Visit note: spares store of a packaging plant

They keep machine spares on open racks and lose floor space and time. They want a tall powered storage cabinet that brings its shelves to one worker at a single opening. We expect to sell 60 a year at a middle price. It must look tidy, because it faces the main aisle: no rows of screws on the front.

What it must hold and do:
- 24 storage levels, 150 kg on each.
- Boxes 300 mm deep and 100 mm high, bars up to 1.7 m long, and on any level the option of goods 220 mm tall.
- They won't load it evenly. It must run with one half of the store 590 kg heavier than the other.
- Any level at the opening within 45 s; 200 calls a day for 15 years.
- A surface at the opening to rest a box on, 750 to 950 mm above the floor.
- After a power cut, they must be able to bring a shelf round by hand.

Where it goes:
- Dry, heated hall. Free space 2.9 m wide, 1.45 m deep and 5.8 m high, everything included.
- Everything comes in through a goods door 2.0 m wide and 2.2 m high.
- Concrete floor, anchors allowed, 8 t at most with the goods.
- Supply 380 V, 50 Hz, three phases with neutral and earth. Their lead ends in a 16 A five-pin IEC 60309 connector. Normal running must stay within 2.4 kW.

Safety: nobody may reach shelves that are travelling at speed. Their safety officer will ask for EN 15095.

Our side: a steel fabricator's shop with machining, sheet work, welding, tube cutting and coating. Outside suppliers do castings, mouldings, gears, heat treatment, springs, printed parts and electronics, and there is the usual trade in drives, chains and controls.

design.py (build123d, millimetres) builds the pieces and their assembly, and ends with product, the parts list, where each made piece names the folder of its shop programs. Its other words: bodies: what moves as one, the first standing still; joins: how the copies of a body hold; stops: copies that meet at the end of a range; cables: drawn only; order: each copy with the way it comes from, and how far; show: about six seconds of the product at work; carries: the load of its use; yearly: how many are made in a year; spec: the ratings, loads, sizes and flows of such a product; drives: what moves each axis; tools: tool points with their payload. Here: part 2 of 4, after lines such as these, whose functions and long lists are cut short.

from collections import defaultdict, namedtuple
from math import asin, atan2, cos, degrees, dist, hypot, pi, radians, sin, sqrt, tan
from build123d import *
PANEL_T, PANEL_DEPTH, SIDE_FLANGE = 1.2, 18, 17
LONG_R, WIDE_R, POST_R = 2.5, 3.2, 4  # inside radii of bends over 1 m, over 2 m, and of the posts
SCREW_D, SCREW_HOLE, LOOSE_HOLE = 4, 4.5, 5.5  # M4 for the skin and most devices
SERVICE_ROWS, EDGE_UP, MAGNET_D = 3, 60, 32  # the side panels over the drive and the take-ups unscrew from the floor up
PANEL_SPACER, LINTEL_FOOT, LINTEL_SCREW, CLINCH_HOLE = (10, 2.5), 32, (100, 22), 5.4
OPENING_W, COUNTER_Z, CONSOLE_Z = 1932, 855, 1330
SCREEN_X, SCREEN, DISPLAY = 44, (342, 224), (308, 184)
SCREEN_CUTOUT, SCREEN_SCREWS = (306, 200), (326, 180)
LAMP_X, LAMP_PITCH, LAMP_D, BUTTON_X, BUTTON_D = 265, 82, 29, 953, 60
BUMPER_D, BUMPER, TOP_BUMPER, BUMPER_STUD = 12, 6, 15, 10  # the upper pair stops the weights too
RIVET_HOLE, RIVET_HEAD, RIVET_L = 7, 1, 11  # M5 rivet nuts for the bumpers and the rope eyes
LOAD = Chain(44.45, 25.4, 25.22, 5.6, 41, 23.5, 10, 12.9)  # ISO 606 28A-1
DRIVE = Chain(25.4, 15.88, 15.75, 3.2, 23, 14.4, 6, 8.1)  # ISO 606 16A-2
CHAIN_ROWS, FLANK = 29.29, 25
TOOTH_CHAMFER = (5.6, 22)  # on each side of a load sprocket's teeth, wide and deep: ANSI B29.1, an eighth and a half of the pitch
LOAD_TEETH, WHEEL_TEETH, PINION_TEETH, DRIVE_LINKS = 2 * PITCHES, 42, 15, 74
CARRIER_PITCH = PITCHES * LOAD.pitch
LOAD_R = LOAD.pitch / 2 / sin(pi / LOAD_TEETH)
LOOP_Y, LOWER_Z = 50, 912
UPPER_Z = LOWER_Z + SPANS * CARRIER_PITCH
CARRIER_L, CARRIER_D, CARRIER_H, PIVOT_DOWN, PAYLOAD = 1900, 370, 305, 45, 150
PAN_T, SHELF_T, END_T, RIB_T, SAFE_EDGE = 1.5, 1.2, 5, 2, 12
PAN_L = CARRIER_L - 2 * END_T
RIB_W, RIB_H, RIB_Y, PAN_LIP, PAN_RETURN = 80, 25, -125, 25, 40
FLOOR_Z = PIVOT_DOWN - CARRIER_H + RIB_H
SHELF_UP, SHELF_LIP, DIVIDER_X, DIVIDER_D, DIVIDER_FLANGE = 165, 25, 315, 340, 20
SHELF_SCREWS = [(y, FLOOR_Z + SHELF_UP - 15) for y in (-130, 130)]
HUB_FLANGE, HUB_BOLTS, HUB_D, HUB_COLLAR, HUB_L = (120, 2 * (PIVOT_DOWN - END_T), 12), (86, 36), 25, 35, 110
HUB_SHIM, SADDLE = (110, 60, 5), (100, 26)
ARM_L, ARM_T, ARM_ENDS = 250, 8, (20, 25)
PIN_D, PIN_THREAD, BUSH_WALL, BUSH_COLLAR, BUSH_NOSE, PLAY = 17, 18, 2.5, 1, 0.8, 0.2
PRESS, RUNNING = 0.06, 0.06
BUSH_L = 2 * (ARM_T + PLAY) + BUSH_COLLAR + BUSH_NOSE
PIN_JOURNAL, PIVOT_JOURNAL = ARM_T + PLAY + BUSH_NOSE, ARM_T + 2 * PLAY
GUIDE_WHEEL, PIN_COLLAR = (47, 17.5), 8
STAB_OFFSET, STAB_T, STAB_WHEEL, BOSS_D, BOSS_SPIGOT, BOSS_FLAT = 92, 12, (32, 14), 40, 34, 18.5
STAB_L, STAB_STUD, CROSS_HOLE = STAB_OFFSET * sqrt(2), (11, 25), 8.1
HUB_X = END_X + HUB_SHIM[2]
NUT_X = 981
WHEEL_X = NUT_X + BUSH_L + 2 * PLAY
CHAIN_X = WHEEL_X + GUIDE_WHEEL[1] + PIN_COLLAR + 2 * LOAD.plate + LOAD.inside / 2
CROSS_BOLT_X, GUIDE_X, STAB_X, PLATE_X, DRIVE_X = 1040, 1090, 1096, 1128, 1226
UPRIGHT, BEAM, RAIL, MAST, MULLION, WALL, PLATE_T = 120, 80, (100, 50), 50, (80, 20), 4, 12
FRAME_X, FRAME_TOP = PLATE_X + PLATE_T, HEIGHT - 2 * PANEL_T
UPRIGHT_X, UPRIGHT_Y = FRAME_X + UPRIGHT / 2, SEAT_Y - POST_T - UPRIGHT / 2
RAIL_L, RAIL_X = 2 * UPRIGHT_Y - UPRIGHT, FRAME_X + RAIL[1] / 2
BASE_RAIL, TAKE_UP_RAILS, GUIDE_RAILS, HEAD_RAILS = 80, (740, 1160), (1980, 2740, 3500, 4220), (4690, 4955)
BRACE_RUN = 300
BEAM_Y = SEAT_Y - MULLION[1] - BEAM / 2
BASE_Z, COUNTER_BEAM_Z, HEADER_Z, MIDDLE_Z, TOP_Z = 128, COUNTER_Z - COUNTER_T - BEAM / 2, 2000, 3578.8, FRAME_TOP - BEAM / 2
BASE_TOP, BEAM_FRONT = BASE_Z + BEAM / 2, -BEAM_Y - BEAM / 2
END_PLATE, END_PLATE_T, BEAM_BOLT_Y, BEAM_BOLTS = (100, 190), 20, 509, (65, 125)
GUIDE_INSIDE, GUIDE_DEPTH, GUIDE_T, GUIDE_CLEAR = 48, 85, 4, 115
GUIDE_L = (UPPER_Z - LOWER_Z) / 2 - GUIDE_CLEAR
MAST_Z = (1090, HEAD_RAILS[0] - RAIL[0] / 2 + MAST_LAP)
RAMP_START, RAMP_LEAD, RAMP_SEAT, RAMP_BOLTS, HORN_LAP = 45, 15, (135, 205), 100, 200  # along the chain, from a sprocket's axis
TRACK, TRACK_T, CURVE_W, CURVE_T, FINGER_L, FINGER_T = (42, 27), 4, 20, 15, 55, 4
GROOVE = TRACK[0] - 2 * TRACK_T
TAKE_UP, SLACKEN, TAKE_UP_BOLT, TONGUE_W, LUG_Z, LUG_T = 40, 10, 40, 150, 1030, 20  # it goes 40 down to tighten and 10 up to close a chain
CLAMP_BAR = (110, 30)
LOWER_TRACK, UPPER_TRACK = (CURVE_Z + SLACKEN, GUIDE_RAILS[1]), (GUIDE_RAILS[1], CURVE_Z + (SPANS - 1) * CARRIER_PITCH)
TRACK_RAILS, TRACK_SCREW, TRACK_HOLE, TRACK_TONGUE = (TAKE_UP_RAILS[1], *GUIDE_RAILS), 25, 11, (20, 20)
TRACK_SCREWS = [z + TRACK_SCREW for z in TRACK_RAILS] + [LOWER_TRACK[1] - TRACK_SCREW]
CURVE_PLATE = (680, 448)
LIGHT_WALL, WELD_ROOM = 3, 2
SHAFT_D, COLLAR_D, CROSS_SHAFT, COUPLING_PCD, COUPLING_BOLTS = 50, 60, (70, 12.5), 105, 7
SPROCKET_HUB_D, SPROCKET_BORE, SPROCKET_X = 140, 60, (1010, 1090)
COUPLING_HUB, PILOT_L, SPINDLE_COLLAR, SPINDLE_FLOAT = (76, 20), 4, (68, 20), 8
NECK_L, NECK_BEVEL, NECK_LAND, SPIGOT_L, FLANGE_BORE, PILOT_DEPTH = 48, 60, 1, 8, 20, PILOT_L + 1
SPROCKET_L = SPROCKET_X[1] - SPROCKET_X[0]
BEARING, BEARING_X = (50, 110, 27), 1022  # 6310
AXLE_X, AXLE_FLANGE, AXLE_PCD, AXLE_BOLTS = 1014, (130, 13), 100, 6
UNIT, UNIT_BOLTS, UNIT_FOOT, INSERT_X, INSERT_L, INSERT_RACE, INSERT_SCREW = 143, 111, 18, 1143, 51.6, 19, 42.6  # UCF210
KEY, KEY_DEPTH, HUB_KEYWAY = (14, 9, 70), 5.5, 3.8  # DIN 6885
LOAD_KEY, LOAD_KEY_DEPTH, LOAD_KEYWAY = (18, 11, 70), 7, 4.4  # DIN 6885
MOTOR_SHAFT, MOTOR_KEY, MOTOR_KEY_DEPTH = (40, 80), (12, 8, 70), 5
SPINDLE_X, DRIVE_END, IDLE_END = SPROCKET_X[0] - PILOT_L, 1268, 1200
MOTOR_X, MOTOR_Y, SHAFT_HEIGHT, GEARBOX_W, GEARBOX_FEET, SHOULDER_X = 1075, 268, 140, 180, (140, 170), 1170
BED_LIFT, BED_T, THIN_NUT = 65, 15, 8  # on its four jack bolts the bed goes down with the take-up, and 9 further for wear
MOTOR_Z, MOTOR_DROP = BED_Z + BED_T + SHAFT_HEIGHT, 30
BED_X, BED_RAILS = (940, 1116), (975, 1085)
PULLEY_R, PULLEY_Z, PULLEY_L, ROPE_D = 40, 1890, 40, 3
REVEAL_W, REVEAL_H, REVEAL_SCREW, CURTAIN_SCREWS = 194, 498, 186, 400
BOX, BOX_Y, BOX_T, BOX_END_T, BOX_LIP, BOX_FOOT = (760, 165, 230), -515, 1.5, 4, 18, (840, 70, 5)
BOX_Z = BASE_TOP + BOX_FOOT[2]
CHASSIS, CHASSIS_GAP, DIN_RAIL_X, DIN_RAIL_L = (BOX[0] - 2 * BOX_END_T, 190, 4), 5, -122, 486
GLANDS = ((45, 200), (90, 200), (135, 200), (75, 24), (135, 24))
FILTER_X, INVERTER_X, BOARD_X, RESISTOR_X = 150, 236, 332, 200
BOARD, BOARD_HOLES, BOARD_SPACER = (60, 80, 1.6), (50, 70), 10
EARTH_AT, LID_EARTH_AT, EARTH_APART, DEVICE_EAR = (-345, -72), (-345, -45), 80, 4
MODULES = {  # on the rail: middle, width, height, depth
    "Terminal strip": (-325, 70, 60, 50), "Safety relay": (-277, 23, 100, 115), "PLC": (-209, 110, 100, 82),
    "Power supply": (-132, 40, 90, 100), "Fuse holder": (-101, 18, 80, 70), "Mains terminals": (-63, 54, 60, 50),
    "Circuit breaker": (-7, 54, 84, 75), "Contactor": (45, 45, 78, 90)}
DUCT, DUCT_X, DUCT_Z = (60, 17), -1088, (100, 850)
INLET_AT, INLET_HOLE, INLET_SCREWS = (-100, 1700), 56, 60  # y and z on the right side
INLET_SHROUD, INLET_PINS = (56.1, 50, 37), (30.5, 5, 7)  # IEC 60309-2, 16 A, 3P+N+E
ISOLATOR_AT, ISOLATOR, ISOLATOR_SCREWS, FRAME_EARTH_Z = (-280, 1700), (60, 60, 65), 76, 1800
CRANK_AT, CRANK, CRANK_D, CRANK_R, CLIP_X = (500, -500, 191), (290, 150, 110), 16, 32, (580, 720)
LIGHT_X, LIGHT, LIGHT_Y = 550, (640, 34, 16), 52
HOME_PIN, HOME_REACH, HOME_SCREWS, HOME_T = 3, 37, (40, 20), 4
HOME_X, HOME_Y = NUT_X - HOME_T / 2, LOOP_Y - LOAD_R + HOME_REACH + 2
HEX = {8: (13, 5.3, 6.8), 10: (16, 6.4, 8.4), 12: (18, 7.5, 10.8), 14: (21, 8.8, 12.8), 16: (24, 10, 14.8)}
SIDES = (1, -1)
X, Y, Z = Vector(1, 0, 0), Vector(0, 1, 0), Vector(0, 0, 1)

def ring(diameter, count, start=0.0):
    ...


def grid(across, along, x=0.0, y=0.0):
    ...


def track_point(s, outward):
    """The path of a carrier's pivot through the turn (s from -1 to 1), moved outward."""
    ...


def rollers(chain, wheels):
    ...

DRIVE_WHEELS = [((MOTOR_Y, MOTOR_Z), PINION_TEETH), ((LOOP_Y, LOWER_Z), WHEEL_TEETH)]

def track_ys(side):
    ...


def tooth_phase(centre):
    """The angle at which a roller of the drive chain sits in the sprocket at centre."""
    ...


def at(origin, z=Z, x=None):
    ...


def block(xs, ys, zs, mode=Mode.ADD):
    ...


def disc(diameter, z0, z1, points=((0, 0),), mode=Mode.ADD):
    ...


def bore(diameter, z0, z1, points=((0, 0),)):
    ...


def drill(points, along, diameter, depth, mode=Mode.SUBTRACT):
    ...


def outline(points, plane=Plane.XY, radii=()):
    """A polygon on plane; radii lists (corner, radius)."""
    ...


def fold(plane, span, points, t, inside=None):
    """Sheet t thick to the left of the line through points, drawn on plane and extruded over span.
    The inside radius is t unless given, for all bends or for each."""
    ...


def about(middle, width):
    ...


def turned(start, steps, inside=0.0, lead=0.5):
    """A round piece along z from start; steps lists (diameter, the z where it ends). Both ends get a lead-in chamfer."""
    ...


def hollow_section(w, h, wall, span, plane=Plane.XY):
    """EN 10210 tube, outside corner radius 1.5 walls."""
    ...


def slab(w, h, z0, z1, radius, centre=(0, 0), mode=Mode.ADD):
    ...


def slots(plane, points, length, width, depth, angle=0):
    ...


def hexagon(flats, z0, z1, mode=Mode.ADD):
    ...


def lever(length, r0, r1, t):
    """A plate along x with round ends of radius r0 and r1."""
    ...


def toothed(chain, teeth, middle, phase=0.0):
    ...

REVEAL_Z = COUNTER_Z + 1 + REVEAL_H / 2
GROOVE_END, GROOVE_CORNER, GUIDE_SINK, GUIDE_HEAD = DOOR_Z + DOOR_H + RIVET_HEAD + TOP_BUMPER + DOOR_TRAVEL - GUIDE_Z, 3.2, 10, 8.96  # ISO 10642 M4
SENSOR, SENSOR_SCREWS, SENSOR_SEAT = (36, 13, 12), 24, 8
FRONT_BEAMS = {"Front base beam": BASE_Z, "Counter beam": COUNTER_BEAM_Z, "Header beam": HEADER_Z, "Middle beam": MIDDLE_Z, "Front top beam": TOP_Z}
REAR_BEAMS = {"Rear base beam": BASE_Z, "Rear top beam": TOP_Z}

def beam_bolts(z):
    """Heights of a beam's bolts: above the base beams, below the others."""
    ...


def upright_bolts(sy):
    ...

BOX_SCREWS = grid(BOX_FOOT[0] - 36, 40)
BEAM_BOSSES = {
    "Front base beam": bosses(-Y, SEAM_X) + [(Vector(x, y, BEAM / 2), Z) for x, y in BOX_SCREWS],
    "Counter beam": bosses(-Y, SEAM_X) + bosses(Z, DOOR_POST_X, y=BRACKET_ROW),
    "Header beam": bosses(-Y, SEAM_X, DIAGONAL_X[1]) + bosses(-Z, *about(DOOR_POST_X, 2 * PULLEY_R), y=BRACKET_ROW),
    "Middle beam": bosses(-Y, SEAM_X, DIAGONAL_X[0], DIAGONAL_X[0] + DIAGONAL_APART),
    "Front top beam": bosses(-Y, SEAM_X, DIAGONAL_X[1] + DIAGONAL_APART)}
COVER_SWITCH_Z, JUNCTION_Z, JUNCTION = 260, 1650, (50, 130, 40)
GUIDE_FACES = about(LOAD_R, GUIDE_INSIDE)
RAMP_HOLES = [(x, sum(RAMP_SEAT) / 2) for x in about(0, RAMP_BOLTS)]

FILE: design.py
def make_wheel_ramp():
    """Bolted, so that the sprocket can come off."""
    face, neck = GUIDE_FACES[0], GUIDE_FACES[0] - GUIDE_T - 1
    half = [(face - RAMP_LEAD, RAMP_START), (face, GUIDE_CLEAR - 1), (neck, GUIDE_CLEAR - 1), (neck - 10, RAMP_SEAT[1])]
    points = half + [(-x, y) for x, y in half[::-1]]
    with BuildPart() as part:
        extrude(outline(points, radii=[(points[k], 5) for k in (0, 3, 4, 7)]), PLATE_T)
        bore(SPROCKET_HUB_D + 12, 0, PLATE_T, [(0, SLACKEN)])
        bore(13.5, 0, PLATE_T, RAMP_HOLES)
    return part.part


def track(span):
    """Screwed on through wide holes, and set from the chain guide with a gauge."""
    left, right = about(0, TRACK[0])
    with BuildPart() as part:
        fold(Plane.XY, (0, span[1] - span[0]), [(left, TRACK[1]), (left, 0), (right, 0), (right, TRACK[1])], TRACK_T)
        drill([(0, 0, z - span[0]) for z in TRACK_SCREWS if span[0] < z < span[1]], Y, TRACK_HOLE, TRACK_T)
    return part.part


def make_upper_track():
    """Its tongue enters the head plate, and lines it up with the curves."""
    length = UPPER_TRACK[1] - UPPER_TRACK[0]
    with BuildPart() as part:
        add(track(UPPER_TRACK))
        block(about(0, TRACK_TONGUE[0]), (0, TRACK_T), (length, length + TRACK_TONGUE[1]))
    return part.part


def make_lower_track():
    with BuildPart() as part:
        add(track(LOWER_TRACK))
        block(about(0, TRACK[0]), (TRACK[1] - FINGER_T - 1, TRACK[1]), (0, FINGER_L + 1), Mode.SUBTRACT)
    return part.part


def make_track_finger():
    """Slides in the lower track's notch, and bridges the gap that the take-up opens."""
    with BuildPart() as part:
        block(about(0, CURVE_W), (0, FINGER_L), (0, FINGER_T))
    return part.part


def curve(near, far, arcs=16):
    """One wall of the stabiliser track in a turn."""
    with BuildPart() as part:
        with BuildSketch():
            with BuildLine():
                for outward in (near, far):
                    for k in range(arcs):
                        ThreePointArc(*[track_point((2 * k + j) / arcs - 1, outward) for j in range(3)])
                for s in SIDES:
                    Line(track_point(s, near), track_point(s, far))
            make_face()
        extrude(amount=CURVE_T, dir=Z)
    return part.part


def make_inner_curve():
    return curve(-GROOVE / 2, -GROOVE / 2 - CURVE_W)


def make_outer_curve():
    return curve(GROOVE / 2, GROOVE / 2 + CURVE_W)


def make_head_plate():
    """Notched for the masts, which carry the chain guides up to the sprocket."""
    with BuildPart() as part:
        slab(*CURVE_PLATE, 0, PLATE_T, 6, (STAB_OFFSET, (CURVE_PLATE[1] - CARRIER_PITCH) / 2 - STAB_OFFSET))
        bore(COLLAR_D + 0.5, 0, PLATE_T)
        bore(12, 0, PLATE_T, ring(AXLE_PCD, AXLE_BOLTS))
        for y in track_ys(1):
            block(about(y - LOOP_Y, TRACK_TONGUE[0] + 2 * PLAY), about(UPPER_TRACK[1] - UPPER_Z, 2 * (TRACK_TONGUE[1] + 1)), (0, PLATE_T), Mode.SUBTRACT)
        corner, edge = PLATE_T / 2, UPPER_TRACK[1]
        for s in SIDES:
            slab(MAST + 2 * PLAY, 2 * (MAST_Z[1] + corner - edge), 0, PLATE_T, corner, (s * LOAD_R, edge - UPPER_Z), Mode.SUBTRACT)
    return part.part


def make_take_up_plate():
    top, tongue = CARRIER_PITCH / 2 - STAB_OFFSET, TAKE_UP_RAILS[1] - LOWER_Z + TAKE_UP + 25
    (left, right), low = about(STAB_OFFSET, CURVE_PLATE[0]), top - CURVE_PLATE[1]
    points = [(left, top), (left, low + 150), (left + 150, low), (right - 150, low), (right, low + 150), (right, top),
              (TONGUE_W / 2, top), (TONGUE_W / 2, tongue), (-TONGUE_W / 2, tongue), (-TONGUE_W / 2, top)]
    with BuildPart() as part:
        extrude(outline(points, radii=[(p, 8) for p in points]), PLATE_T)
        bore(COLLAR_D + 10, 0, PLATE_T)
        bore(14, 0, PLATE_T, grid(UNIT_BOLTS, UNIT_BOLTS))
        middles = [(s * TAKE_UP_BOLT, z - LOWER_Z + (TAKE_UP - SLACKEN) / 2) for s in SIDES for z in TAKE_UP_RAILS]
        slots(Plane.XY, middles, TAKE_UP + SLACKEN + 13.5, 13.5, PLATE_T, 90)
    return part.part


def make_clamp_bar():
    """The nut of two clamp bolts, so that they are worked from outside alone."""
    with BuildPart() as part:
        slab(*CLAMP_BAR, 0, PLATE_T, 6)
        bore(12, 0, PLATE_T, [(s * TAKE_UP_BOLT, 0) for s in SIDES])
    return part.part


def make_take_up_lug():
    with BuildPart() as part:
        block(about(0, RAIL[1]), about(0, 60), (0, LUG_T))
        bore(16, 0, LUG_T)
    return part.part


GEARBOX_BOLTS = grid(*GEARBOX_FEET, MOTOR_X, MOTOR_Y)


def make_bed_plate():
    end, wide = BEAM_Y + BEAM / 2, MOTOR_X + GEARBOX_W / 2 + 5
    near, far = about(MOTOR_Y, GEARBOX_FEET[1] + 60)
    points = [(BED_X[0], -end), (BED_X[1], -end), (BED_X[1], near - 50), (wide, near), (wide, far), (BED_X[1], far + 50), (BED_X[1], end), (BED_X[0], end)]
    points = [(x - MOTOR_X, y) for x, y in points]
    with BuildPart() as part:
        extrude(outline(points, radii=[(p, 8) for p in points]), BED_T)
        bore(17.5, 0, BED_T, [(x - MOTOR_X, s * BEAM_Y) for x in BED_RAILS for s in SIDES])
        bore(12, 0, BED_T, grid(*GEARBOX_FEET, 0, MOTOR_Y))
    return part.part


def make_bed_rail():
    with BuildPart() as part:
        hollow_section(RAIL[1], RAIL[0], WALL, about(0, 2 * BEAM_Y - BEAM - 10), Plane.XZ)
    return part.part


def make_sensor_bracket():
    reach = FRAME_X - HOME_X
    with BuildPart() as part:
        fold(Plane.XY, about(0, 40), [(-reach - 15, 0), (0, 0), (0, 50)], WALL)
        drill([(-reach, 0, 0)], Y, 12.5, WALL)
        drill([(0, HOME_SCREWS[0], z) for z in about(0, HOME_SCREWS[1])], -X, SCREW_HOLE, WALL)
    return part.part


# ---------------------------------------------------------------- pieces: shafts and sprockets
# All are drawn along z, which points out of the cabinet's side.
SHAFT_RING, BORE_RING = (47, 2, 2.15), (112.6, 2.5, 2.7)  # DIN 471 and SB 110: groove diameter, ring, groove width
AXLE_FIT, SPINDLE_FIT, HUB_FIT, COUPLING_DEPTH = 0.02, 0.02, 0.04, 26  # g6 shafts, P7 for the turning outer rings
BEARING_END = BEARING_X + 2 * BEARING[2]
HUB_SCREW_X, PILOT_FIT = 1076, 0.04
# Keys stand in opposite pairs: size, depth of the seat, middle.
IDLE_KEYS = {"Load key": (LOAD_KEY, LOAD_KEY_DEPTH, sum(SPROCKET_X) / 2)}
DRIVE_KEYS = {**IDLE_KEYS, "Key": (KEY, KEY_DEPTH, 1230)}


def load_teeth():
    """The chamfers lead the chain's inner plates onto the teeth."""
    middle, tip, (wide, deep) = CHAIN_X - SPROCKET_X[0], round(LOAD_R + LOAD.tip), TOOTH_CHAMFER
    toothed(LOAD, LOAD_TEETH, middle)
    for s, face in zip(SIDES, about(middle, LOAD.tooth)):
        revolve(outline([(tip - deep, face), (tip + deep, face), (tip + deep, face + 2 * s * wide)], Plane.XZ), Axis.Z, mode=Mode.SUBTRACT)


def make_lower_sprocket():
    with BuildPart() as part:
        turned(0, [(SPROCKET_HUB_D, SPROCKET_L)], SPROCKET_BORE, 1)
        load_teeth()
        bore(SPROCKET_BORE, 0, SPROCKET_L)
        block(about(0, SPROCKET_BORE + 2 * LOAD_KEYWAY), about(0, LOAD_KEY[0]), (0, SPROCKET_L), Mode.SUBTRACT)
        bore(12, 0, COUPLING_DEPTH, ring(COUPLING_PCD, COUPLING_BOLTS))
        for angle in SET_SCREWS:
            drill([(0, 0, HUB_SCREW_X - SPROCKET_X[0])], X.rotate(Axis.Z, angle), 10, SPROCKET_HUB_D / 2)
    return part.part


def make_upper_sprocket():
    seat = BEARING_X - SPROCKET_X[0]
    with BuildPart() as part:
        turned(0, [(SPROCKET_HUB_D, SPROCKET_L)], lead=1)
        load_teeth()
        bore(BEARING[1] - 10, 0, SPROCKET_L)
        bore(BEARING[1] - HUB_FIT, 0, BEARING_END - SPROCKET_X[0])
        bore(BORE_RING[0], seat - BORE_RING[2], seat)
        chamfer(part.edges().filter_by(GeomType.CIRCLE).group_by(Axis.Z)[0].sort_by(SortBy.RADIUS)[0], 1)
    return part.part


def make_upper_axle():
    seat = SHAFT_D - AXLE_FIT
    steps = [(seat, BEARING_X - SHAFT_RING[2]), (SHAFT_RING[0], BEARING_X), (seat, BEARING_END), (COLLAR_D, FRAME_X),
             (AXLE_FLANGE[0], FRAME_X + AXLE_FLANGE[1])]
    with BuildPart() as part:
        turned(0, [(d, x - AXLE_X) for d, x in steps], lead=1)
        bore(13.5, FRAME_X - AXLE_X, steps[-1][1] - AXLE_X, ring(AXLE_PCD, AXLE_BOLTS))
    return part.part


def spindle_steps(end):
    """Diameter, and where it ends. The spindle floats in its bearing until the insert's screws are tightened."""
    steps = ((SPROCKET_BORE - SPINDLE_FIT, SPROCKET_X[1]), (SPINDLE_COLLAR[0], SPROCKET_X[1] + SPINDLE_COLLAR[1]),
             (COLLAR_D, INSERT_X - SPINDLE_FLOAT), (SHAFT_D - SPINDLE_FIT, end))
    return [(d, x - SPINDLE_X) for d, x in steps]


def seat_radius(x):
    return (SHAFT_D if x > INSERT_X else SPROCKET_BORE) / 2


def spindle(end, keys):
    with BuildPart() as part:
        turned(0, spindle_steps(end), lead=1)
        for (width, _, length), depth, x in keys.values():
            for s in SIDES:
                slots(Plane.YZ.offset(s * (seat_radius(x) - depth)), [(0, x - SPINDLE_X)], length, width, s * depth, 90)
    return part.part


def make_drive_spindle():
    return spindle(DRIVE_END, DRIVE_KEYS)


def make_idle_spindle():
    return spindle(IDLE_END, IDLE_KEYS)


def make_cross_shaft():
    """Each spindle has one bearing, so the chains bend this tube as it turns."""
    with BuildPart() as part:
        ends = about(0, 2 * (SPROCKET_X[0] - PLATE_T - NECK_L))
        disc(CROSS_SHAFT[0], *ends)
        bore(CROSS_SHAFT[0] - 2 * CROSS_SHAFT[1], *ends)
    return part.part


def flange_neck():
    """Diameter and z, from the spigot's lead-in over the weld bevel and the cone to the flange."""
    tube, inside, end = CROSS_SHAFT[0], CROSS_SHAFT[0] - 2 * CROSS_SHAFT[1], -NECK_L - SPIGOT_L
    spigot, land = inside - 2 * PLAY, inside + 2 * NECK_LAND
    bevel = (tube - land) / 2 * tan(radians(NECK_BEVEL))
    return [(spigot - 2, end), (spigot, end + 1), (spigot, -NECK_L), (land, -NECK_L), (tube, bevel - NECK_L), (tube, -COUPLING_HUB[1]), (COUPLING_HUB[0], 0)]


def make_shaft_flange():
    """Face and pilot bore are turned together; the spindle's end enters the bore. In a jig that holds both pilots in line,
    the tube is butt-welded through to the spigot; the weld is ground flush and crack-tested."""
    rim, pilot, floor = SPROCKET_HUB_D, SPROCKET_BORE + PILOT_FIT, PLATE_T - PILOT_DEPTH
    section = [(FLANGE_BORE, -NECK_L - SPIGOT_L), *flange_neck(), (rim, 0), (rim, PLATE_T), (pilot, PLATE_T), (pilot, floor), (FLANGE_BORE, floor)]
    with BuildPart() as part:
        revolve(outline([(d / 2, z) for d, z in section], Plane.XZ), Axis.Z)
        chamfer(part.edges().filter_by(GeomType.CIRCLE).group_by(Axis.Z)[-1], 1)
        bore(13, 0, PLATE_T, ring(COUPLING_PCD, COUPLING_BOLTS))
    return part.part


# ---------------------------------------------------------------- pieces: carriers
# A carrier is drawn about its pivot axis, open toward -y.
def make_carrier_pan():
    front, back = about(0, CARRIER_D)
    with BuildPart() as part:
        fold(Plane.YZ, about(0, PAN_L), [(front + SAFE_EDGE, FLOOR_Z + PAN_LIP), (front, FLOOR_Z + PAN_LIP), (front, FLOOR_Z), (back, FLOOR_Z),
                                         (back, PIVOT_DOWN), (back - PAN_RETURN, PIVOT_DOWN)], PAN_T, LONG_R)
    return part.part


def make_carrier_rib():
    front, back = about(RIB_Y, RIB_W)
    with BuildPart() as part:
        fold(Plane.YZ, about(0, PAN_L), [(front, FLOOR_Z), (front, FLOOR_Z - RIB_H), (back, FLOOR_Z - RIB_H), (back, FLOOR_Z)], RIB_T)
    return part.part


def make_carrier_shelf():
    """It unscrews with its dividers, for tall goods."""
    front, back, z = -CARRIER_D / 2, CARRIER_D / 2 - PAN_T, FLOOR_Z + SHELF_UP
    with BuildPart() as part:
        fold(Plane.YZ, about(0, PAN_L - 16), [(front + SAFE_EDGE, z + SHELF_LIP), (front, z + SHELF_LIP), (front, z), (back, z), (back, z + SHELF_LIP)],
             SHELF_T, LONG_R)
        (left, right), top = about(0, PAN_L), z + SHELF_T  # the end flanges point down, and pass under the hub bolts
        fold(Plane.XZ, about(0, DIVIDER_D), [(right, z - SHELF_LIP), (right, top), (left, top), (left, z - SHELF_LIP)], SHELF_T, LONG_R)
        drill([(left, *p) for p in SHELF_SCREWS], X, SCREW_HOLE, PAN_L)
    return part.part


def make_divider():
    low, high = FLOOR_Z + PAN_T, FLOOR_Z + SHELF_UP
    with BuildPart() as part:
        fold(Plane.XZ, about(0, DIVIDER_D), [(DIVIDER_FLANGE, high), (0, high), (0, low), (DIVIDER_FLANGE, low)], SHELF_T)
    return part.part


def make_carrier_end():
    """Its saddle rests on the hub flange, and holds the carrier level while the bolts go in."""
    (width, reach), root = SADDLE, PIVOT_DOWN - 3 * END_T
    with BuildPart() as part:
        slab(CARRIER_D, CARRIER_H, 0, END_T, 3, (0, PIVOT_DOWN - CARRIER_H / 2))
        block(about(0, width + 2 * (END_T + 1)), (root, PIVOT_DOWN), (0, END_T), Mode.SUBTRACT)
        fold(Plane.YZ, about(0, width), [(root, 0), (PIVOT_DOWN, 0), (PIVOT_DOWN, reach)], END_T)
        bore(11, 0, END_T, grid(*HUB_BOLTS))
        bore(SCREW_D, 0, END_T, SHELF_SCREWS)
    return part.part


def make_hub_shim():
    """Cut in 3 to 10 thick, and chosen to fill what the welded frame and carrier leave."""
    with BuildPart() as part:
        slab(*HUB_SHIM[:2], 0, HUB_SHIM[2], 8)
        bore(11, 0, HUB_SHIM[2], grid(*HUB_BOLTS))
    return part.part


def make_hub_flange():
    with BuildPart() as part:
        slab(*HUB_FLANGE[:2], 0, HUB_FLANGE[2], 8)
        bore(HUB_D + 0.2, 0, HUB_FLANGE[2])
        bore(10, 0, HUB_FLANGE[2], grid(*HUB_BOLTS))
    return part.part


def make_hub_pin():
    with BuildPart() as part:
        turned(WELD_ROOM, [(HUB_D, HUB_FLANGE[2]), (HUB_COLLAR, NUT_X - HUB_X), (HUB_D - RUNNING, HUB_L)], lead=1)
        drill([(HUB_D / 2, 0, CROSS_BOLT_X - HUB_X)], -X, 8, HUB_D)
    return part.part


def make_load_arm():
    with BuildPart() as part:
        lever(ARM_L, *ARM_ENDS, ARM_T)
        bore(PIN_D + 2 * BUSH_WALL, 0, ARM_T)
        bore(HUB_D + 2 * BUSH_WALL, 0, ARM_T, [(ARM_L, 0)])
    return part.part


def bush(inside, journal):
    """Pressed into one arm; the next arm runs on its journal, and the collar keeps the two apart. Pressing closes the bore to size."""
    seat = inside + 2 * BUSH_WALL
    with BuildPart() as part:
        turned(0, [(seat - RUNNING, journal), (seat + 5, journal + BUSH_COLLAR), (seat + PRESS, BUSH_L)], inside + PRESS, 0.3)
    return part.part


def make_pin_bush():
    return bush(PIN_D, PIN_JOURNAL)


def make_pivot_bush():
    return bush(HUB_D, PIVOT_JOURNAL)


def make_stabiliser_boss():
    bolt = CROSS_BOLT_X - WHEEL_X
    with BuildPart() as part:
        turned(0, [(BOSS_D, STAB_X - WHEEL_X), (BOSS_SPIGOT, STAB_X + STAB_T - WELD_ROOM - WHEEL_X)], HUB_D)
        drill([(BOSS_D / 2, 0, bolt)], -X, CROSS_HOLE, BOSS_D)
        for s in SIDES:  # seats for the cross bolt's head
            block((s * BOSS_FLAT, s * BOSS_D), about(0, BOSS_D), about(bolt, 16), Mode.SUBTRACT)
    return part.part


def make_stabiliser_arm():
    with BuildPart() as part:
        lever(STAB_L, 30, 18, STAB_T)
        bore(BOSS_SPIGOT + 0.2, 0, STAB_T)
        bore(12, 0, STAB_T, [(STAB_L, 0)])
    return part.part


def make_home_target():
    with BuildPart() as part:
        lever(HOME_REACH - 8, 14, 8, HOME_T)
        bore(12.3, 0, HOME_T)
    return part.part


# ---------------------------------------------------------------- pieces: control box and crank
BOX_LINE = [(0, BOX_LIP), (0, 0), (BOX[1], 0), (BOX[1], BOX[2]), (0, BOX[2]), (0, BOX[2] - BOX_LIP)]
LID_SCREWS = grid(BOX[0] - 160, BOX[2] - 22)
FILTER, INVERTER, RESISTOR = (45, 110, 70), (108, 110, 140), (60, 200, 30)  # bodies; their ears stand out 16 at both ends
RAIL_SCREWS = about(DIN_RAIL_X, DIN_RAIL_L - 30)


def make_box_shell():
    with BuildPart() as part:
        fold(Plane.YZ, about(0, BOX[0]), BOX_LINE, BOX_T)
        drill([(x, 0, BOX[2] / 2 + z) for x, z in LID_SCREWS], Y, 3.2, BOX_T)
        bore(3.2, BOX[2] - BOX_T, BOX[2], [(x, BOX[1] / 2) for x in about(RESISTOR_X, RESISTOR[1] + 16)])
    return part.part


def make_box_end():
    with BuildPart() as part:
        slab(BOX[1] - 2 * BOX_T, BOX[2] - 2 * BOX_T, *about(0, BOX_END_T), 2, (BOX[1] / 2, BOX[2] / 2))
        bore(20, *about(0, BOX_END_T), GLANDS)
    return part.part


def make_box_foot():
    with BuildPart() as part:
        slab(*BOX_FOOT[:2], 0, BOX_FOOT[2], 5)
        bore(9, 0, BOX_FOOT[2], BOX_SCREWS)
    return part.part


def make_box_lid():
    with BuildPart() as part:
        slab(BOX[0], BOX[2], 0, BOX_T, 3)
        bore(4.8, 0, BOX_T, LID_SCREWS)
        bore(SCREW_HOLE, 0, BOX_T, [LID_EARTH_AT])
        slots(Plane.XY, [(INVERTER_X + 14 * k, s * 55) for k in range(-5, 6) for s in SIDES], 50, 5, BOX_T, 90)
    return part.part


def make_mounting_plate():
    with BuildPart() as part:
        slab(*CHASSIS[:2], -CHASSIS[2], 0, 3)
        bore(SCREW_D, -CHASSIS[2], 0, [EARTH_AT] + [(x, 0) for x in RAIL_SCREWS])
        bore(SCREW_D, -CHASSIS[2], 0, [(x, y) for x, size in ((FILTER_X, FILTER), (INVERTER_X, INVERTER)) for y in about(0, size[1] + 16)])
        bore(3, -CHASSIS[2], 0, grid(*BOARD_HOLES, BOARD_X))
    return part.part


def make_brake_board():
    with BuildPart() as part:
        block(about(0, BOARD[0]), about(0, BOARD[1]), (0, BOARD[2]))
        bore(3.2, 0, BOARD[2], grid(*BOARD_HOLES))
    return part.part


def make_hand_crank():
    shank, throw, grip = CRANK
    with BuildPart() as part:
        with BuildLine() as path:
            FilletPolyline((0, 0), (shank, 0), (shank, throw), (shank + grip, throw), radius=CRANK_R)
        with BuildSketch(Plane.YZ):
            Circle(CRANK_D / 2)
        sweep(path=path.line)
    return part.part


SOCKET, CRANK_SQUARE = (25, 30), 10


def make_crank_socket():
    with BuildPart() as part:
        disc(SOCKET[0], 0, SOCKET[1])
        block(about(0, CRANK_SQUARE + 0.2), about(0, CRANK_SQUARE + 0.2), (0, SOCKET[1]), Mode.SUBTRACT)
    return part.part


# ---------------------------------------------------------------- bought: chains, bearings and drive
def roller_chain(chain, wheels, rows=(0,)):
    """Straight-sided plates, with the pins flush."""
    points = rollers(chain, wheels)
    links = [Location((a + b) / 2, (0, 0, degrees(atan2((b - a).Y, (b - a).X)))) for a, b in zip(points, points[1:] + points[:1])]
    with BuildSketch() as plate:
        SlotCenterToCenter(chain.pitch, chain.height)
    with BuildPart() as inner:
        extrude(plate.sketch, chain.inside / 2 + chain.plate, both=True)
        Box(3 * chain.pitch, 2 * chain.height, chain.inside, mode=Mode.SUBTRACT)
        disc(chain.roller, *about(0, chain.inside), [(s * chain.pitch / 2, 0) for s in SIDES])
    with BuildPart() as outer:
        with BuildSketch():
            SlotCenterToCenter(chain.pitch, chain.height - 3)
        extrude(amount=max(rows) + chain.inside / 2 + 2 * chain.plate, both=True)
        with Locations(*[(0, 0, z) for z in rows]):
            Box(3 * chain.pitch, 2 * chain.height, chain.inside + 2 * chain.plate, mode=Mode.SUBTRACT)
    with BuildPart() as part:
        add([place * Pos(0, 0, z) * inner.part for place in links[1::2] for z in rows] + [place * outer.part for place in links[::2]])
    return part.part


def make_load_chain():
    return roller_chain(LOAD, [((0, 0), LOAD_TEETH), ((0, UPPER_Z - LOWER_Z), LOAD_TEETH)])


def make_drive_chain():
    return roller_chain(DRIVE, [((y - LOOP_Y, z - LOWER_Z), teeth) for (y, z), teeth in DRIVE_WHEELS], about(0, CHAIN_ROWS))


def make_chain_pin():
    """Every eighth pin is extended, in one hardened piece."""
    collar = WHEEL_X + GUIDE_WHEEL[1] - NUT_X
    with BuildPart() as part:
        turned(-PIN_THREAD, [(12, 0), (PIN_D - 0.03, collar), (22, collar + PIN_COLLAR)])
    return part.part


def make_guide_wheel():
    diameter, width = GUIDE_WHEEL
    with BuildPart() as part:
        turned(0, [(diameter, width)], PIN_D)
    return part.part


def make_stabiliser_wheel():
    diameter, width = STAB_WHEEL
    with BuildPart() as part:
        turned(-STAB_STUD[1], [(12, -STAB_STUD[0]), (11.98, 0), (21, 0.6), (diameter, 0.6 + width)])
        hexagon(6, width - 5, width + 1, Mode.SUBTRACT)
    return part.part


def plain_ring(inside, outside, width, lead=0.0):
    with BuildPart() as part:
        turned(0, [(outside, width)], inside, lead)
    return part.part


def make_bearing_inner_ring():
    return plain_ring(BEARING[0], 70, BEARING[2], 1)


def make_bearing_outer_ring():
    return plain_ring(70.2, BEARING[1], BEARING[2], 1)


def snap_ring(inside, outside, width):
    with BuildPart() as part:
        add(plain_ring(inside, outside, width))
        block((0, outside), about(0, 8), (0, width), Mode.SUBTRACT)
    return part.part


def make_shaft_circlip():
    return snap_ring(SHAFT_RING[0], 57, SHAFT_RING[1])


def make_bore_circlip():
    return snap_ring(105.8, BORE_RING[0], BORE_RING[1])


def make_bearing_housing():
    with BuildPart() as part:
        slab(UNIT, UNIT, 0, UNIT_FOOT, 16)
        disc(112, UNIT_FOOT, 40)
        fillet(part.edges().group_by(Axis.Z)[-1], 5)
        bore(63.2, 0, 40)
        bore(76.2, *about(INSERT_X - FRAME_X + INSERT_RACE, 14.2))
        bore(16, 0, UNIT_FOOT, grid(UNIT_BOLTS, UNIT_BOLTS))
    return part.part


def make_bearing_insert():
    with BuildPart() as part:
        race = about(INSERT_RACE, 14)
        turned(0, [(63, race[0]), (76, race[1]), (63, INSERT_L)], SHAFT_D, 1)
        for angle in SET_SCREWS:
            drill([(0, 0, INSERT_SCREW)], X.rotate(Axis.Z, angle), 10, SHAFT_D)
    return part.part


def key(width, height, length):
    with BuildPart() as part:
        with BuildSketch(Plane.YZ):
            SlotOverall(length, width, rotation=90)
        extrude(amount=height)
    return part.part


def make_key():
    return key(*KEY)


def make_load_key():
    return key(*LOAD_KEY)


WHEEL_HUB, PINION_HUB, SET_SCREWS, DUPLEX_W = 90, 80, (120, 240), CHAIN_ROWS + DRIVE.tooth


def duplex(teeth, centre, hub, span, inside, keyway, sides):
    with BuildPart() as part:
        disc(hub, *span)
        for middle in about(0, CHAIN_ROWS):
            toothed(DRIVE, teeth, middle, tooth_phase(centre))
        bore(inside, *span)
        for s in sides:
            block((0, s * (inside / 2 + HUB_KEYWAY)), about(0, keyway), span, Mode.SUBTRACT)
        for angle in SET_SCREWS:
            drill([(0, 0, 0)], X.rotate(Axis.Z, angle), 10, hub / 2)
    return part.part


def make_drive_sprocket():
    return duplex(WHEEL_TEETH, (LOOP_Y, LOWER_Z), WHEEL_HUB, (INSERT_X + INSERT_L - DRIVE_X, DRIVE_END - 1 - DRIVE_X), SHAFT_D, KEY[0], SIDES)


def make_motor_sprocket():
    return duplex(PINION_TEETH, (MOTOR_Y, MOTOR_Z), PINION_HUB, (SHOULDER_X - DRIVE_X, DUPLEX_W / 2), MOTOR_SHAFT[0], MOTOR_KEY[0], (1,))


# The gearmotor is drawn about its output axis (z); the motor lies toward -x.
MOTOR_ENDS = (-190, -450, -580, -630)  # flange, end shield, brake cowl, encoder
TERMINAL_BOX = ((-370, -250), about(-MOTOR_DROP, 110), (-150, -80))

def barrel(diameter, x0, x1, mode=Mode.ADD):
    drill([(x0, -MOTOR_DROP, 0)], -X, diameter, x0 - x1, mode)


def make_gearbox():
    half, base = GEARBOX_W / 2, -SHAFT_HEIGHT
    side = [(62, base), (62, -60), (88, -30), (88, 88), (-100, 88), (-165, 60), (-165, -100), (-62, -100), (-62, base)]
    with BuildPart() as part:
        extrude(outline(side, Plane.XY.offset(-half + 38), [(side[3], 60), (side[4], 30), (side[2], 20)]), GEARBOX_W - 76)
        disc(130, -half, half)
        block(about(0, GEARBOX_FEET[1] + 36), (base, base + 23), about(0, GEARBOX_W))
        barrel(130, -160, -176)
        barrel(200, -176, MOTOR_ENDS[0])
        drill([(x, base, z) for z, x in grid(*GEARBOX_FEET)], Y, 13.5, 23)
        drill([(-40, 88, 0)], Y, 18, 8, Mode.ADD)  # breather
        bore(50.2, half - 60, half)
    return part.part


def make_motor():
    start, end = MOTOR_ENDS[:2]
    with BuildPart() as part:
        barrel(200, start, start - 14)
        barrel(170, start, end)
        with BuildSketch(Plane((start - 30, -MOTOR_DROP, 0), z_dir=-X)):  # cooling fins
            with PolarLocations(89, 24):
                Rectangle(16, 4)
        extrude(amount=start - end - 40)
        block(*TERMINAL_BOX)
    return part.part


def make_brake():
    with BuildPart() as part:
        barrel(196, *MOTOR_ENDS[1:3])
        fillet(part.edges().filter_by(GeomType.CIRCLE).sort_by(Axis.X)[0], 20)
        for diameter, start, length in ((10, 90, 50), (18, 140, 30)):  # hand release
            drill([(MOTOR_ENDS[1] - 30, start - MOTOR_DROP, 0)], Y, diameter, length, Mode.ADD)
    return part.part


def make_encoder():
    """Hollow-shaft encoder; the motor shaft ends in a square for the hand crank."""
    with BuildPart() as part:
        barrel(80, *MOTOR_ENDS[2:])
        block((MOTOR_ENDS[3] - 25, MOTOR_ENDS[3]), about(-MOTOR_DROP, CRANK_SQUARE), about(0, CRANK_SQUARE))
    return part.part


def make_output_shaft():
    shoulder, (diameter, length) = SHOULDER_X - MOTOR_X, MOTOR_SHAFT
    with BuildPart() as part:
        turned(GEARBOX_W / 2 - 59.9, [(50, shoulder), (diameter, shoulder + length)], lead=1)
        with Locations((diameter / 2 - MOTOR_KEY_DEPTH, 0, shoulder + length / 2)):
            add(key(*MOTOR_KEY))
    return part.part


# ---------------------------------------------------------------- bought: controls
def make_touchscreen():
    with BuildPart() as part:
        slab(*SCREEN, 0, 10, 10)
        chamfer(part.edges().group_by(Axis.Z)[-1], 2)
        block(about(0, DISPLAY[0]), about(0, DISPLAY[1]), (8, 10), Mode.SUBTRACT)
        slab(SCREEN_CUTOUT[0] - 2, SCREEN_CUTOUT[1] - 2, -34, 0, 4)
        bore(4, 0, 8, grid(*SCREEN_SCREWS))
    return part.part


def make_display():
    with BuildPart() as part:
        block(about(0, DISPLAY[0] - 3), about(0, DISPLAY[1] - 3), (8, 9.5))
    return part.part


def mushroom():
    with BuildPart() as part:
        turned(-45, [(19, -14), (22, 0), (30, 14), (22, 20), (BUTTON_D, 34)], lead=0)
        fillet(part.edges().group_by(Axis.Z)[-1], 10)
    return part.part


def make_start_button():
    return mushroom()


def make_stop_button():
    return mushroom()


def make_lamp():
    with BuildPart() as part:
        turned(-40, [(19, -14), (22, 0), (LAMP_D, 12)], lead=0)
        fillet(part.edges().group_by(Axis.Z)[-1], 6)
    return part.part


def make_ring_nut():
    return plain_ring(22, 30, 7, 0.5)


CURTAIN = (28, 30)


def make_light_curtain():
    with BuildPart() as part:
        slab(*CURTAIN, -REVEAL_H / 2, CONSOLE_Z + 5 - REVEAL_Z, 3, (0, CURTAIN[1] / 2))
        drill([(0, 0, z) for z in about(0, CURTAIN_SCREWS)], Y, SCREW_D, 12)
    return part.part


def make_work_light():
    with BuildPart() as part:
        slab(*LIGHT[:2], 0, LIGHT[2], 4)
        bore(SCREW_D, 0, 12, [(x, 0) for x in about(0, LIGHT[0] - 20)])
    return part.part


def make_flat_sensor():
    with BuildPart() as part:
        slab(*SENSOR[:2], 0, SENSOR[2], 2)
        with Locations(*[(x, 0, SENSOR[2]) for x in about(0, SENSOR_SCREWS)]):
            CounterBoreHole(3.4 / 2, 6.5 / 2, SENSOR[2] - SENSOR_SEAT)
    return part.part


def make_home_sensor():
    with BuildPart() as part:
        turned(0, [(12, 45), (10, 55)])
    return part.part


def eared_case(width, length, height, ear=DEVICE_EAR):
    """A case with a mounting ear at each end."""
    with BuildPart() as part:
        slab(width, length + 32, 0, ear, 3)
        slab(width, length, ear, height, 3)
        bore(SCREW_HOLE, 0, ear, [(0, y) for y in about(0, length + 16)])
    return part.part


def make_line_filter():
    return eared_case(*FILTER)


def make_inverter():
    with BuildPart() as part:
        add(eared_case(*INVERTER))
        slab(60, 50, INVERTER[2], INVERTER[2] + 6, 3, (0, 20))  # keypad
        with Locations((0, 0, 28)):  # air ways of the heat sink
            with GridLocations(12, 0, 8, 1):
                Box(7, INVERTER[1], 26, mode=Mode.SUBTRACT)
    return part.part


def make_braking_resistor():
    return eared_case(*RESISTOR, 2)


def make_junction_block():
    return eared_case(*JUNCTION)


def make_din_rail():
    """EN 60715 TH 35 x 7.5."""
    half = [(17.5, 7.5), (12.5, 7.5), (12.5, 1), (-12.5, 1), (-12.5, 7.5), (-17.5, 7.5), (-17.5, 6.5), (-13.5, 6.5), (-13.5, 0), (13.5, 0),
            (13.5, 6.5), (17.5, 6.5)]
    with BuildPart() as part:
        extrude(outline(half, Plane.YZ), DIN_RAIL_L / 2, both=True)
        bore(SCREW_HOLE, 0, 1, [(x - DIN_RAIL_X, 0) for x in RAIL_SCREWS])
    return part.part


def module(name):
    """A device that clips on the rail, with a terminal step above and below."""
    _, width, height, depth = MODULES[name]
    with BuildPart() as part:
        block(about(0, width), about(0, height), (4, depth - 18))
        block(about(0, width), about(0, height - 36), (depth - 18, depth))
        block(about(0, width), about(0, 35), (6.5, 7.5), Mode.SUBTRACT)
        block(about(0, width), about(0, 34), (4, 6.5), Mode.SUBTRACT)
        poles = max(int(width // 10), 1)
        bore(5.5, depth - 22, depth - 18, [((k + 0.5) * width / poles - width / 2, s * (height / 2 - 9)) for k in range(poles) for s in SIDES])
    return part.part


def make_terminal_strip():
    return module("Terminal strip")


def make_safety_relay():
    return module("Safety relay")


def make_plc():
    return module("PLC")


def make_power_supply():
    return module("Power supply")


def make_fuse_holder():
    return module("Fuse holder")


def make_mains_terminals():
    return module("Mains terminals")


def make_isolator():
    with BuildPart() as part:
        slab(*ISOLATOR[:2], -ISOLATOR[2], 0, 3)
        slab(ISOLATOR_SCREWS + 14, ISOLATOR_SCREWS + 14, 0, DEVICE_EAR, 6)
        disc(60, DEVICE_EAR, 14)
        slab(12, 56, 14, 34, 3)
        drill([(-6, 16, 24)], X, 8, 12)  # for a padlock
        bore(4.8, 0, DEVICE_EAR, grid(ISOLATOR_SCREWS, ISOLATOR_SCREWS))
    return part.part


def make_circuit_breaker():
    return module("Circuit breaker")


def make_contactor():
    return module("Contactor")


def make_cable_gland():
    with BuildPart() as part:
        turned(-8, [(20, 0), (22, 24)], 11)
        hexagon(24, 0, 5)
        hexagon(24, 10, 20)
        bore(11, 0, 20)
    return part.part


def make_mains_inlet():
    (outside, inside, length), (circle, pin, earth) = INLET_SHROUD, INLET_PINS
    mouth, pins = DEVICE_EAR + length, ring(circle, 5, -90)
    with BuildPart() as part:
        disc(INLET_HOLE - 1, -30, 0)
        slab(75, 75, 0, DEVICE_EAR, 6)
        disc(outside, DEVICE_EAR, mouth)
        disc(6, DEVICE_EAR, mouth, [(0, -outside / 2 - 1)])  # key, beside the earth pin
        bore(inside, DEVICE_EAR, mouth)
        disc(earth, DEVICE_EAR, mouth - 1, pins[:1])
        disc(pin, DEVICE_EAR, mouth - 1, pins[1:])
        bore(4.8, 0, DEVICE_EAR, grid(INLET_SCREWS, INLET_SCREWS))
    return part.part


def make_cable_duct():
    width, depth = DUCT
    with BuildPart() as part:
        block(about(0, width), (-depth, 0), DUCT_Z)
        block(about(0, width - 4), (-depth + 1.5, -2), DUCT_Z, Mode.SUBTRACT)
        block(about(0, 16), (-depth, -2), DUCT_Z, Mode.SUBTRACT)
        block((0, width), (-depth + 1.5, -2), (BOX_Z + 150, BOX_Z + 250), Mode.SUBTRACT)
        drill([(0, 0, z) for z in (BASE_Z, COUNTER_BEAM_Z)], -Y, SCREW_HOLE, 2)
    return part.part


def make_crank_clip():
    rise = CRANK_AT[2] - BASE_TOP
    with BuildPart() as part:
        block(about(0, 16), about(0, CRANK_D + 4), (0, rise + 5))
        drill([(-8, 0, rise)], X, CRANK_D, 16)
        block(about(0, 16), about(0, CRANK_D - 1.2), (rise, rise + 5), Mode.SUBTRACT)
        bore(9, DEVICE_EAR, rise)
        bore(SCREW_HOLE, 0, DEVICE_EAR)
    return part.part


MAGNET_H = PANEL_DEPTH - PANEL_T


def make_pot_magnet():
    with BuildPart() as part:
        turned(-8, [(SCREW_D, 0), (MAGNET_D, MAGNET_H)], lead=1)
    return part.part


# ---------------------------------------------------------------- bought: fasteners
def make_bumper(height):
    with BuildPart() as part:
        turned(-BUMPER_STUD, [(5, 0), (BUMPER_D, height)])
    return part.part


def make_rivet_nut():
    """Set from outside."""
    with BuildPart() as part:
        turned(RIVET_HEAD - RIVET_L, [(RIVET_HOLE, 0), (10, RIVET_HEAD)], 5, 0.3)
    return part.part


def make_eye_bolt():
    with BuildPart() as part:
        turned(-10, [(5, 0), (10, 4)])
        with Locations(at((0, 0, 10), Y)):
            Torus(7, 2)
    return part.part


def make_hex_bolt(d, length):
    with BuildPart() as part:
        disc(d, -length, 0)
        hexagon(HEX[d][0], 0, HEX[d][1])
    return part.part


def make_nut(d, flats=None, height=None):
    with BuildPart() as part:
        hexagon(flats or HEX[d][0], 0, height or HEX[d][2])
        bore(d, 0, height or HEX[d][2])
    return part.part


def make_lock_nut():
    with BuildPart() as part:
        disc(26, 0, 2.5)
        hexagon(18, 2.5, 14)
        bore(12, 0, 14)
    return part.part


def make_insert_nut(d, height):
    with BuildPart() as part:
        hexagon(HEX[d][0], 0, HEX[d][2])
        disc(HEX[d][0] - 1, HEX[d][2], height)
        bore(d, 0, height)
    return part.part


def make_cap_screw(d, length):
    head, socket = {3: (5.5, 2.5), 8: (13, 6)}[d]
    with BuildPart() as part:
        disc(d, -length, 0)
        disc(head, 0, d)
        hexagon(socket, d / 2, d, Mode.SUBTRACT)
    return part.part


def make_pan_screw(d, length):
    head, height = {3: (5.6, 2.4), 4: (8, 3.1), 4.2: (8, 3.4)}[d]
    with BuildPart() as part:
        disc(d, -length, 0)
        disc(head, 0, height)
        chamfer(part.edges().group_by(Axis.Z)[-1], height / 3)
        for size in ((d, d / 5), (d / 5, d)):
            block(about(0, size[0]), about(0, size[1]), (height / 2, height), Mode.SUBTRACT)
    return part.part


def make_guide_screw():
    with BuildPart() as part:
        revolve(outline([(0, 0), (GUIDE_HEAD / 2, 0), (2, 2 - GUIDE_HEAD / 2), (2, -20), (0, -20)], Plane.XZ), Axis.Z)
        hexagon(2.5, -1.8, 0, Mode.SUBTRACT)
    return part.part


def make_set_screw(length):
    with BuildPart() as part:
        turned(-length, [(10, 0)])
        hexagon(5, -4, 0, Mode.SUBTRACT)
    return part.part


def make_shoulder_screw():
    with BuildPart() as part:
        turned(-16, [(10, 0), (12, PULLEY_L), (18, PULLEY_L + 9)])
        hexagon(6, PULLEY_L + 4, PULLEY_L + 9, Mode.SUBTRACT)
    return part.part


def make_take_up_screw():
    with BuildPart() as part:
        turned(-260, [(16, 0)])
    return part.part


def make_board_spacer():
    with BuildPart() as part:
        hexagon(5.5, 0, BOARD_SPACER)
        disc(3, -CHASSIS[2], 0)
        bore(3, BOARD_SPACER - 7, BOARD_SPACER)
    return part.part


def make_track_screw():
    with BuildPart() as part:
        turned(-12, [(8, 0), (17.8, 1.5), (14, 4.4)], lead=0)
        fillet(part.edges().group_by(Axis.Z)[-1], 2.5)
        hexagon(5, 1.8, 4.4, Mode.SUBTRACT)
    return part.part


def make_clinch_nut():
    with BuildPart() as part:
        turned(-0.9, [(CLINCH_HOLE, 0), (7.9, 2)], SCREW_D, 0)
    return part.part


# ---------------------------------------------------------------- places, joins and order of assembly
PLACES, BODIES, JOINS = defaultdict(list), defaultdict(list, frame=[]), []


def put(piece, place, body="frame"):
    """Places one more copy of a piece and gives its name."""
    PLACES[piece].append(place)
    name = f"{piece}-{len(PLACES[piece])}"
    BODIES[body].append(name)
    return name


def join(kind, copy, *others):
    JOINS.extend([copy, other, kind] for other in others)
    return copy


def step(copies, way=Z, travel=60):
    return {"put": [copies] if isinstance(copies, str) else copies, "from": list(way), "travel": travel}


def led(copies, *moves):
    """A way in of several moves, told from the place outward."""
    return {"put": [copies] if isinstance(copies, str) else copies, "path": [list(move) for move in moves]}


def hung(copy, lift, way, travel=150):
    return led(copy, Z * lift, way * travel)


def group(name, steps):
    return {"group": name, "steps": steps}


def screws(piece, points, way, body="frame", travel=40):
    return step([put(piece, at(p, way), body) for p in points], way, travel)


def beside(side, x, y, z, turn=0.0):
    """On the right (1) or left (-1), with z pointing outward and y up."""
    return at((side * x, y, z), side * X, side * Y) * Rot(0, 0, turn)


def spots(place, points, z=0.0):
    return [(place * Pos(u, v, z)).position for u, v in points]


def hand(side):
    return "right" if side > 0 else "left"


def curves(side, z, turn, plate):
    place = beside(side, PLATE_X - CURVE_T, LOOP_Y + side * STAB_OFFSET, z - STAB_OFFSET, turn)
    return step([join("weld", put(piece, place), plate) for piece in ("Inner curve", "Outer curve")], -side * X)


def at_sprockets(side, x):
    """About the lower and the upper sprocket, with y toward the chain guides."""
    return beside(side, x, LOOP_Y, LOWER_Z), beside(side, x, LOOP_Y, UPPER_Z, 180)


def side_frame(side):
    """One jig-welded frame of uprights, rails, braces, masts, chain guides and head plate. The straight tracks are screwed on."""
    out, turned_in = side * X, Rot(0, 0, 90 - 90 * side)
    posts = [put(f"{end} {hand(side)} upright", Pos(side * UPRIGHT_X, sy * UPRIGHT_Y)) for end, sy in (("Rear", 1), ("Front", -1))]
    feet = [join("weld", put("Foot", at((side * UPRIGHT_X, sy * UPRIGHT_Y, PLATE_T / 2), side * sy * Z, out)), post) for sy, post in zip(SIDES, posts)]
    levels = [("Sensor rail" if (side, z) == (-1, GUIDE_RAILS[0]) else "Track rail", z) for z in GUIDE_RAILS]
    levels += [("Side rail", z) for z in (BASE_RAIL, *HEAD_RAILS)]
    levels += [("Take-up rail", z) for z in TAKE_UP_RAILS] + [("Top rail", FRAME_TOP - RAIL[0] / 2)]
    rails = {z: join("weld", put(piece, Pos(side * RAIL_X, 0, z)), *posts) for piece, z in levels}
    braces = [join("weld", put("Head brace", at((side * RAIL_X, sy * (RAIL_L - BRACE_RUN) / 2, HEAD_RAILS[0] - (RAIL[0] + BRACE_RUN) / 2), (0, -sy, 1),
                                                (0, sy, 1))), post, rails[HEAD_RAILS[0]])
              for sy, post in zip(SIDES, posts)]
    sleeves = [join("weld", put("Upright sleeve", beside(side, UPRIGHT_X, sy * BEAM_BOLT_Y, z)), post) for sy, post in zip(SIDES, posts)
               for z in upright_bolts(sy)]
    sleeves += [join("weld", put("Rail sleeve", beside(side, RAIL_X, y, z)), rails[z]) for y in about(LOOP_Y, 2 * TAKE_UP_BOLT) for z in TAKE_UP_RAILS]
    carrying = [rails[z] for z in TRACK_RAILS]
    steps = [step(posts[0]), step(list(rails.values()), -Y), step(posts[1], -Y), step(feet, -Z), step(braces, out, 150), step(sleeves, out, 150)]
    plate = join("weld", put("Head plate", beside(side, PLATE_X, LOOP_Y, UPPER_Z)), *[rails[z] for z in HEAD_RAILS])
    steps += [step(plate, -out), curves(side, UPPER_Z, 0, plate)]
    guides, lip = ([], []), GUIDE_X - GUIDE_DEPTH
    for sy in SIDES:
        y = LOOP_Y - sy * LOAD_R
        mast = join("weld", put("Mast", Pos(side * (FRAME_X - MAST / 2), y)), *carrying, rails[HEAD_RAILS[0]], plate)
        steps.append(step(mast, -out))
        below = ((), ())
        for k, (z, up) in enumerate(((LOWER_Z, 1), (UPPER_Z, -1))):
            middle = side * GUIDE_X, y, z + up * (GUIDE_CLEAR + GUIDE_L / 2)
            outer, inner = (join("weld", put("Chain guide", at(middle, s * sy * side * Z, out)), mast, *butt) for s, butt in zip(SIDES, below))
            below = ((outer,), (inner,))
            horn = join("weld", put("Guide horn", at((side * (lip + PLATE_T / 2), LOOP_Y, z), -sy * up * X, -sy * Y)), outer)
            guides[k].append(inner)
            steps += [step([outer, inner], -out), step(horn, -sy * Y)]
    steps.append(step([join("weld", put("Ramp seat", place), *pair) for place, pair in zip(at_sprockets(side, lip + PLATE_T), guides)], -out))
    for piece, (z, _) in (("Upper track", UPPER_TRACK), ("Lower track", LOWER_TRACK)):
        steps.append(step([put(piece, Pos(side * FRAME_X, y, z) * Rot(0, 0, 90 * side)) for y in track_ys(side)], -out))
    steps.append(screws("Track screw", [(side * (FRAME_X - TRACK_T), y, z) for y in track_ys(side) for z in TRACK_SCREWS], -out))
    return [group(f"{hand(side)} frame", steps), step(f"@{hand(side)} frame", out, 300)]


def cross_beam(piece):
    sy, z = (1, REAR_BEAMS[piece]) if piece in REAR_BEAMS else (-1, FRONT_BEAMS[piece])
    tube, up = put(piece, Pos(0, sy * BEAM_Y, z)), 1 if z == BASE_Z else -1
    plates = [step(join("weld", put("Beam plate", at((s * (FRAME_X - END_PLATE_T / 2), sy * BEAM_Y, z), sy * up * X, sy * Y)), tube), s * X) for s in SIDES]
    sleeves = [step(join("weld", put("Beam sleeve", Pos(x, sy * BEAM_Y, z)), tube), Z, 100) for x in BED_RAILS if z == BASE_Z]
    threads = [step(join("weld", put("Thread boss", Pos(0, sy * BEAM_Y, z) * at(point, way)), tube), way) for point, way in BEAM_BOSSES.get(piece, ())]
    jacks = [screws(part, [(x, sy * BEAM_Y, z + way.Z * BEAM / 2) for x in BED_RAILS], way, travel=200)
             for part, way in (("Bed bolt", -Z), ("Jack nut", Z)) if z == BASE_Z]
    return [group(piece.lower(), [step(tube), *sleeves, *threads, *plates, *jacks]), step(f"@{piece.lower()}", sy * Y, 200),
            *[screws("Frame bolt", [(s * (FRAME_X + UPRIGHT), sy * BEAM_BOLT_Y, v) for v in beam_bolts(z)], s * X, travel=150) for s in SIDES]]


def head(side):
    out, body = side * X, f"{hand(side)} upper sprocket"
    on = lambda x: beside(side, x, LOOP_Y, UPPER_Z)
    axle, wheel = put("Upper axle", on(AXLE_X)), put("Upper sprocket", on(SPROCKET_X[0]), body)
    steps = [step(wheel)]
    for x in (BEARING_X + BEARING[2], BEARING_X):
        steps.append(step([put("Bearing inner ring", on(x)), join("press", put("Bearing outer ring", on(x), body), wheel)], -out, 90))
    steps.append(step(put("Bore circlip", on(BEARING_X - BORE_RING[1]), body), -out))
    return [step(axle, out, 200), screws("Axle bolt", spots(on(FRAME_X + AXLE_FLANGE[1]), ring(AXLE_PCD, AXLE_BOLTS)), out),
            group(body, steps), step(f"@{body}", -out, 120), step(put("Shaft circlip", on(BEARING_X - SHAFT_RING[1])), -out)]
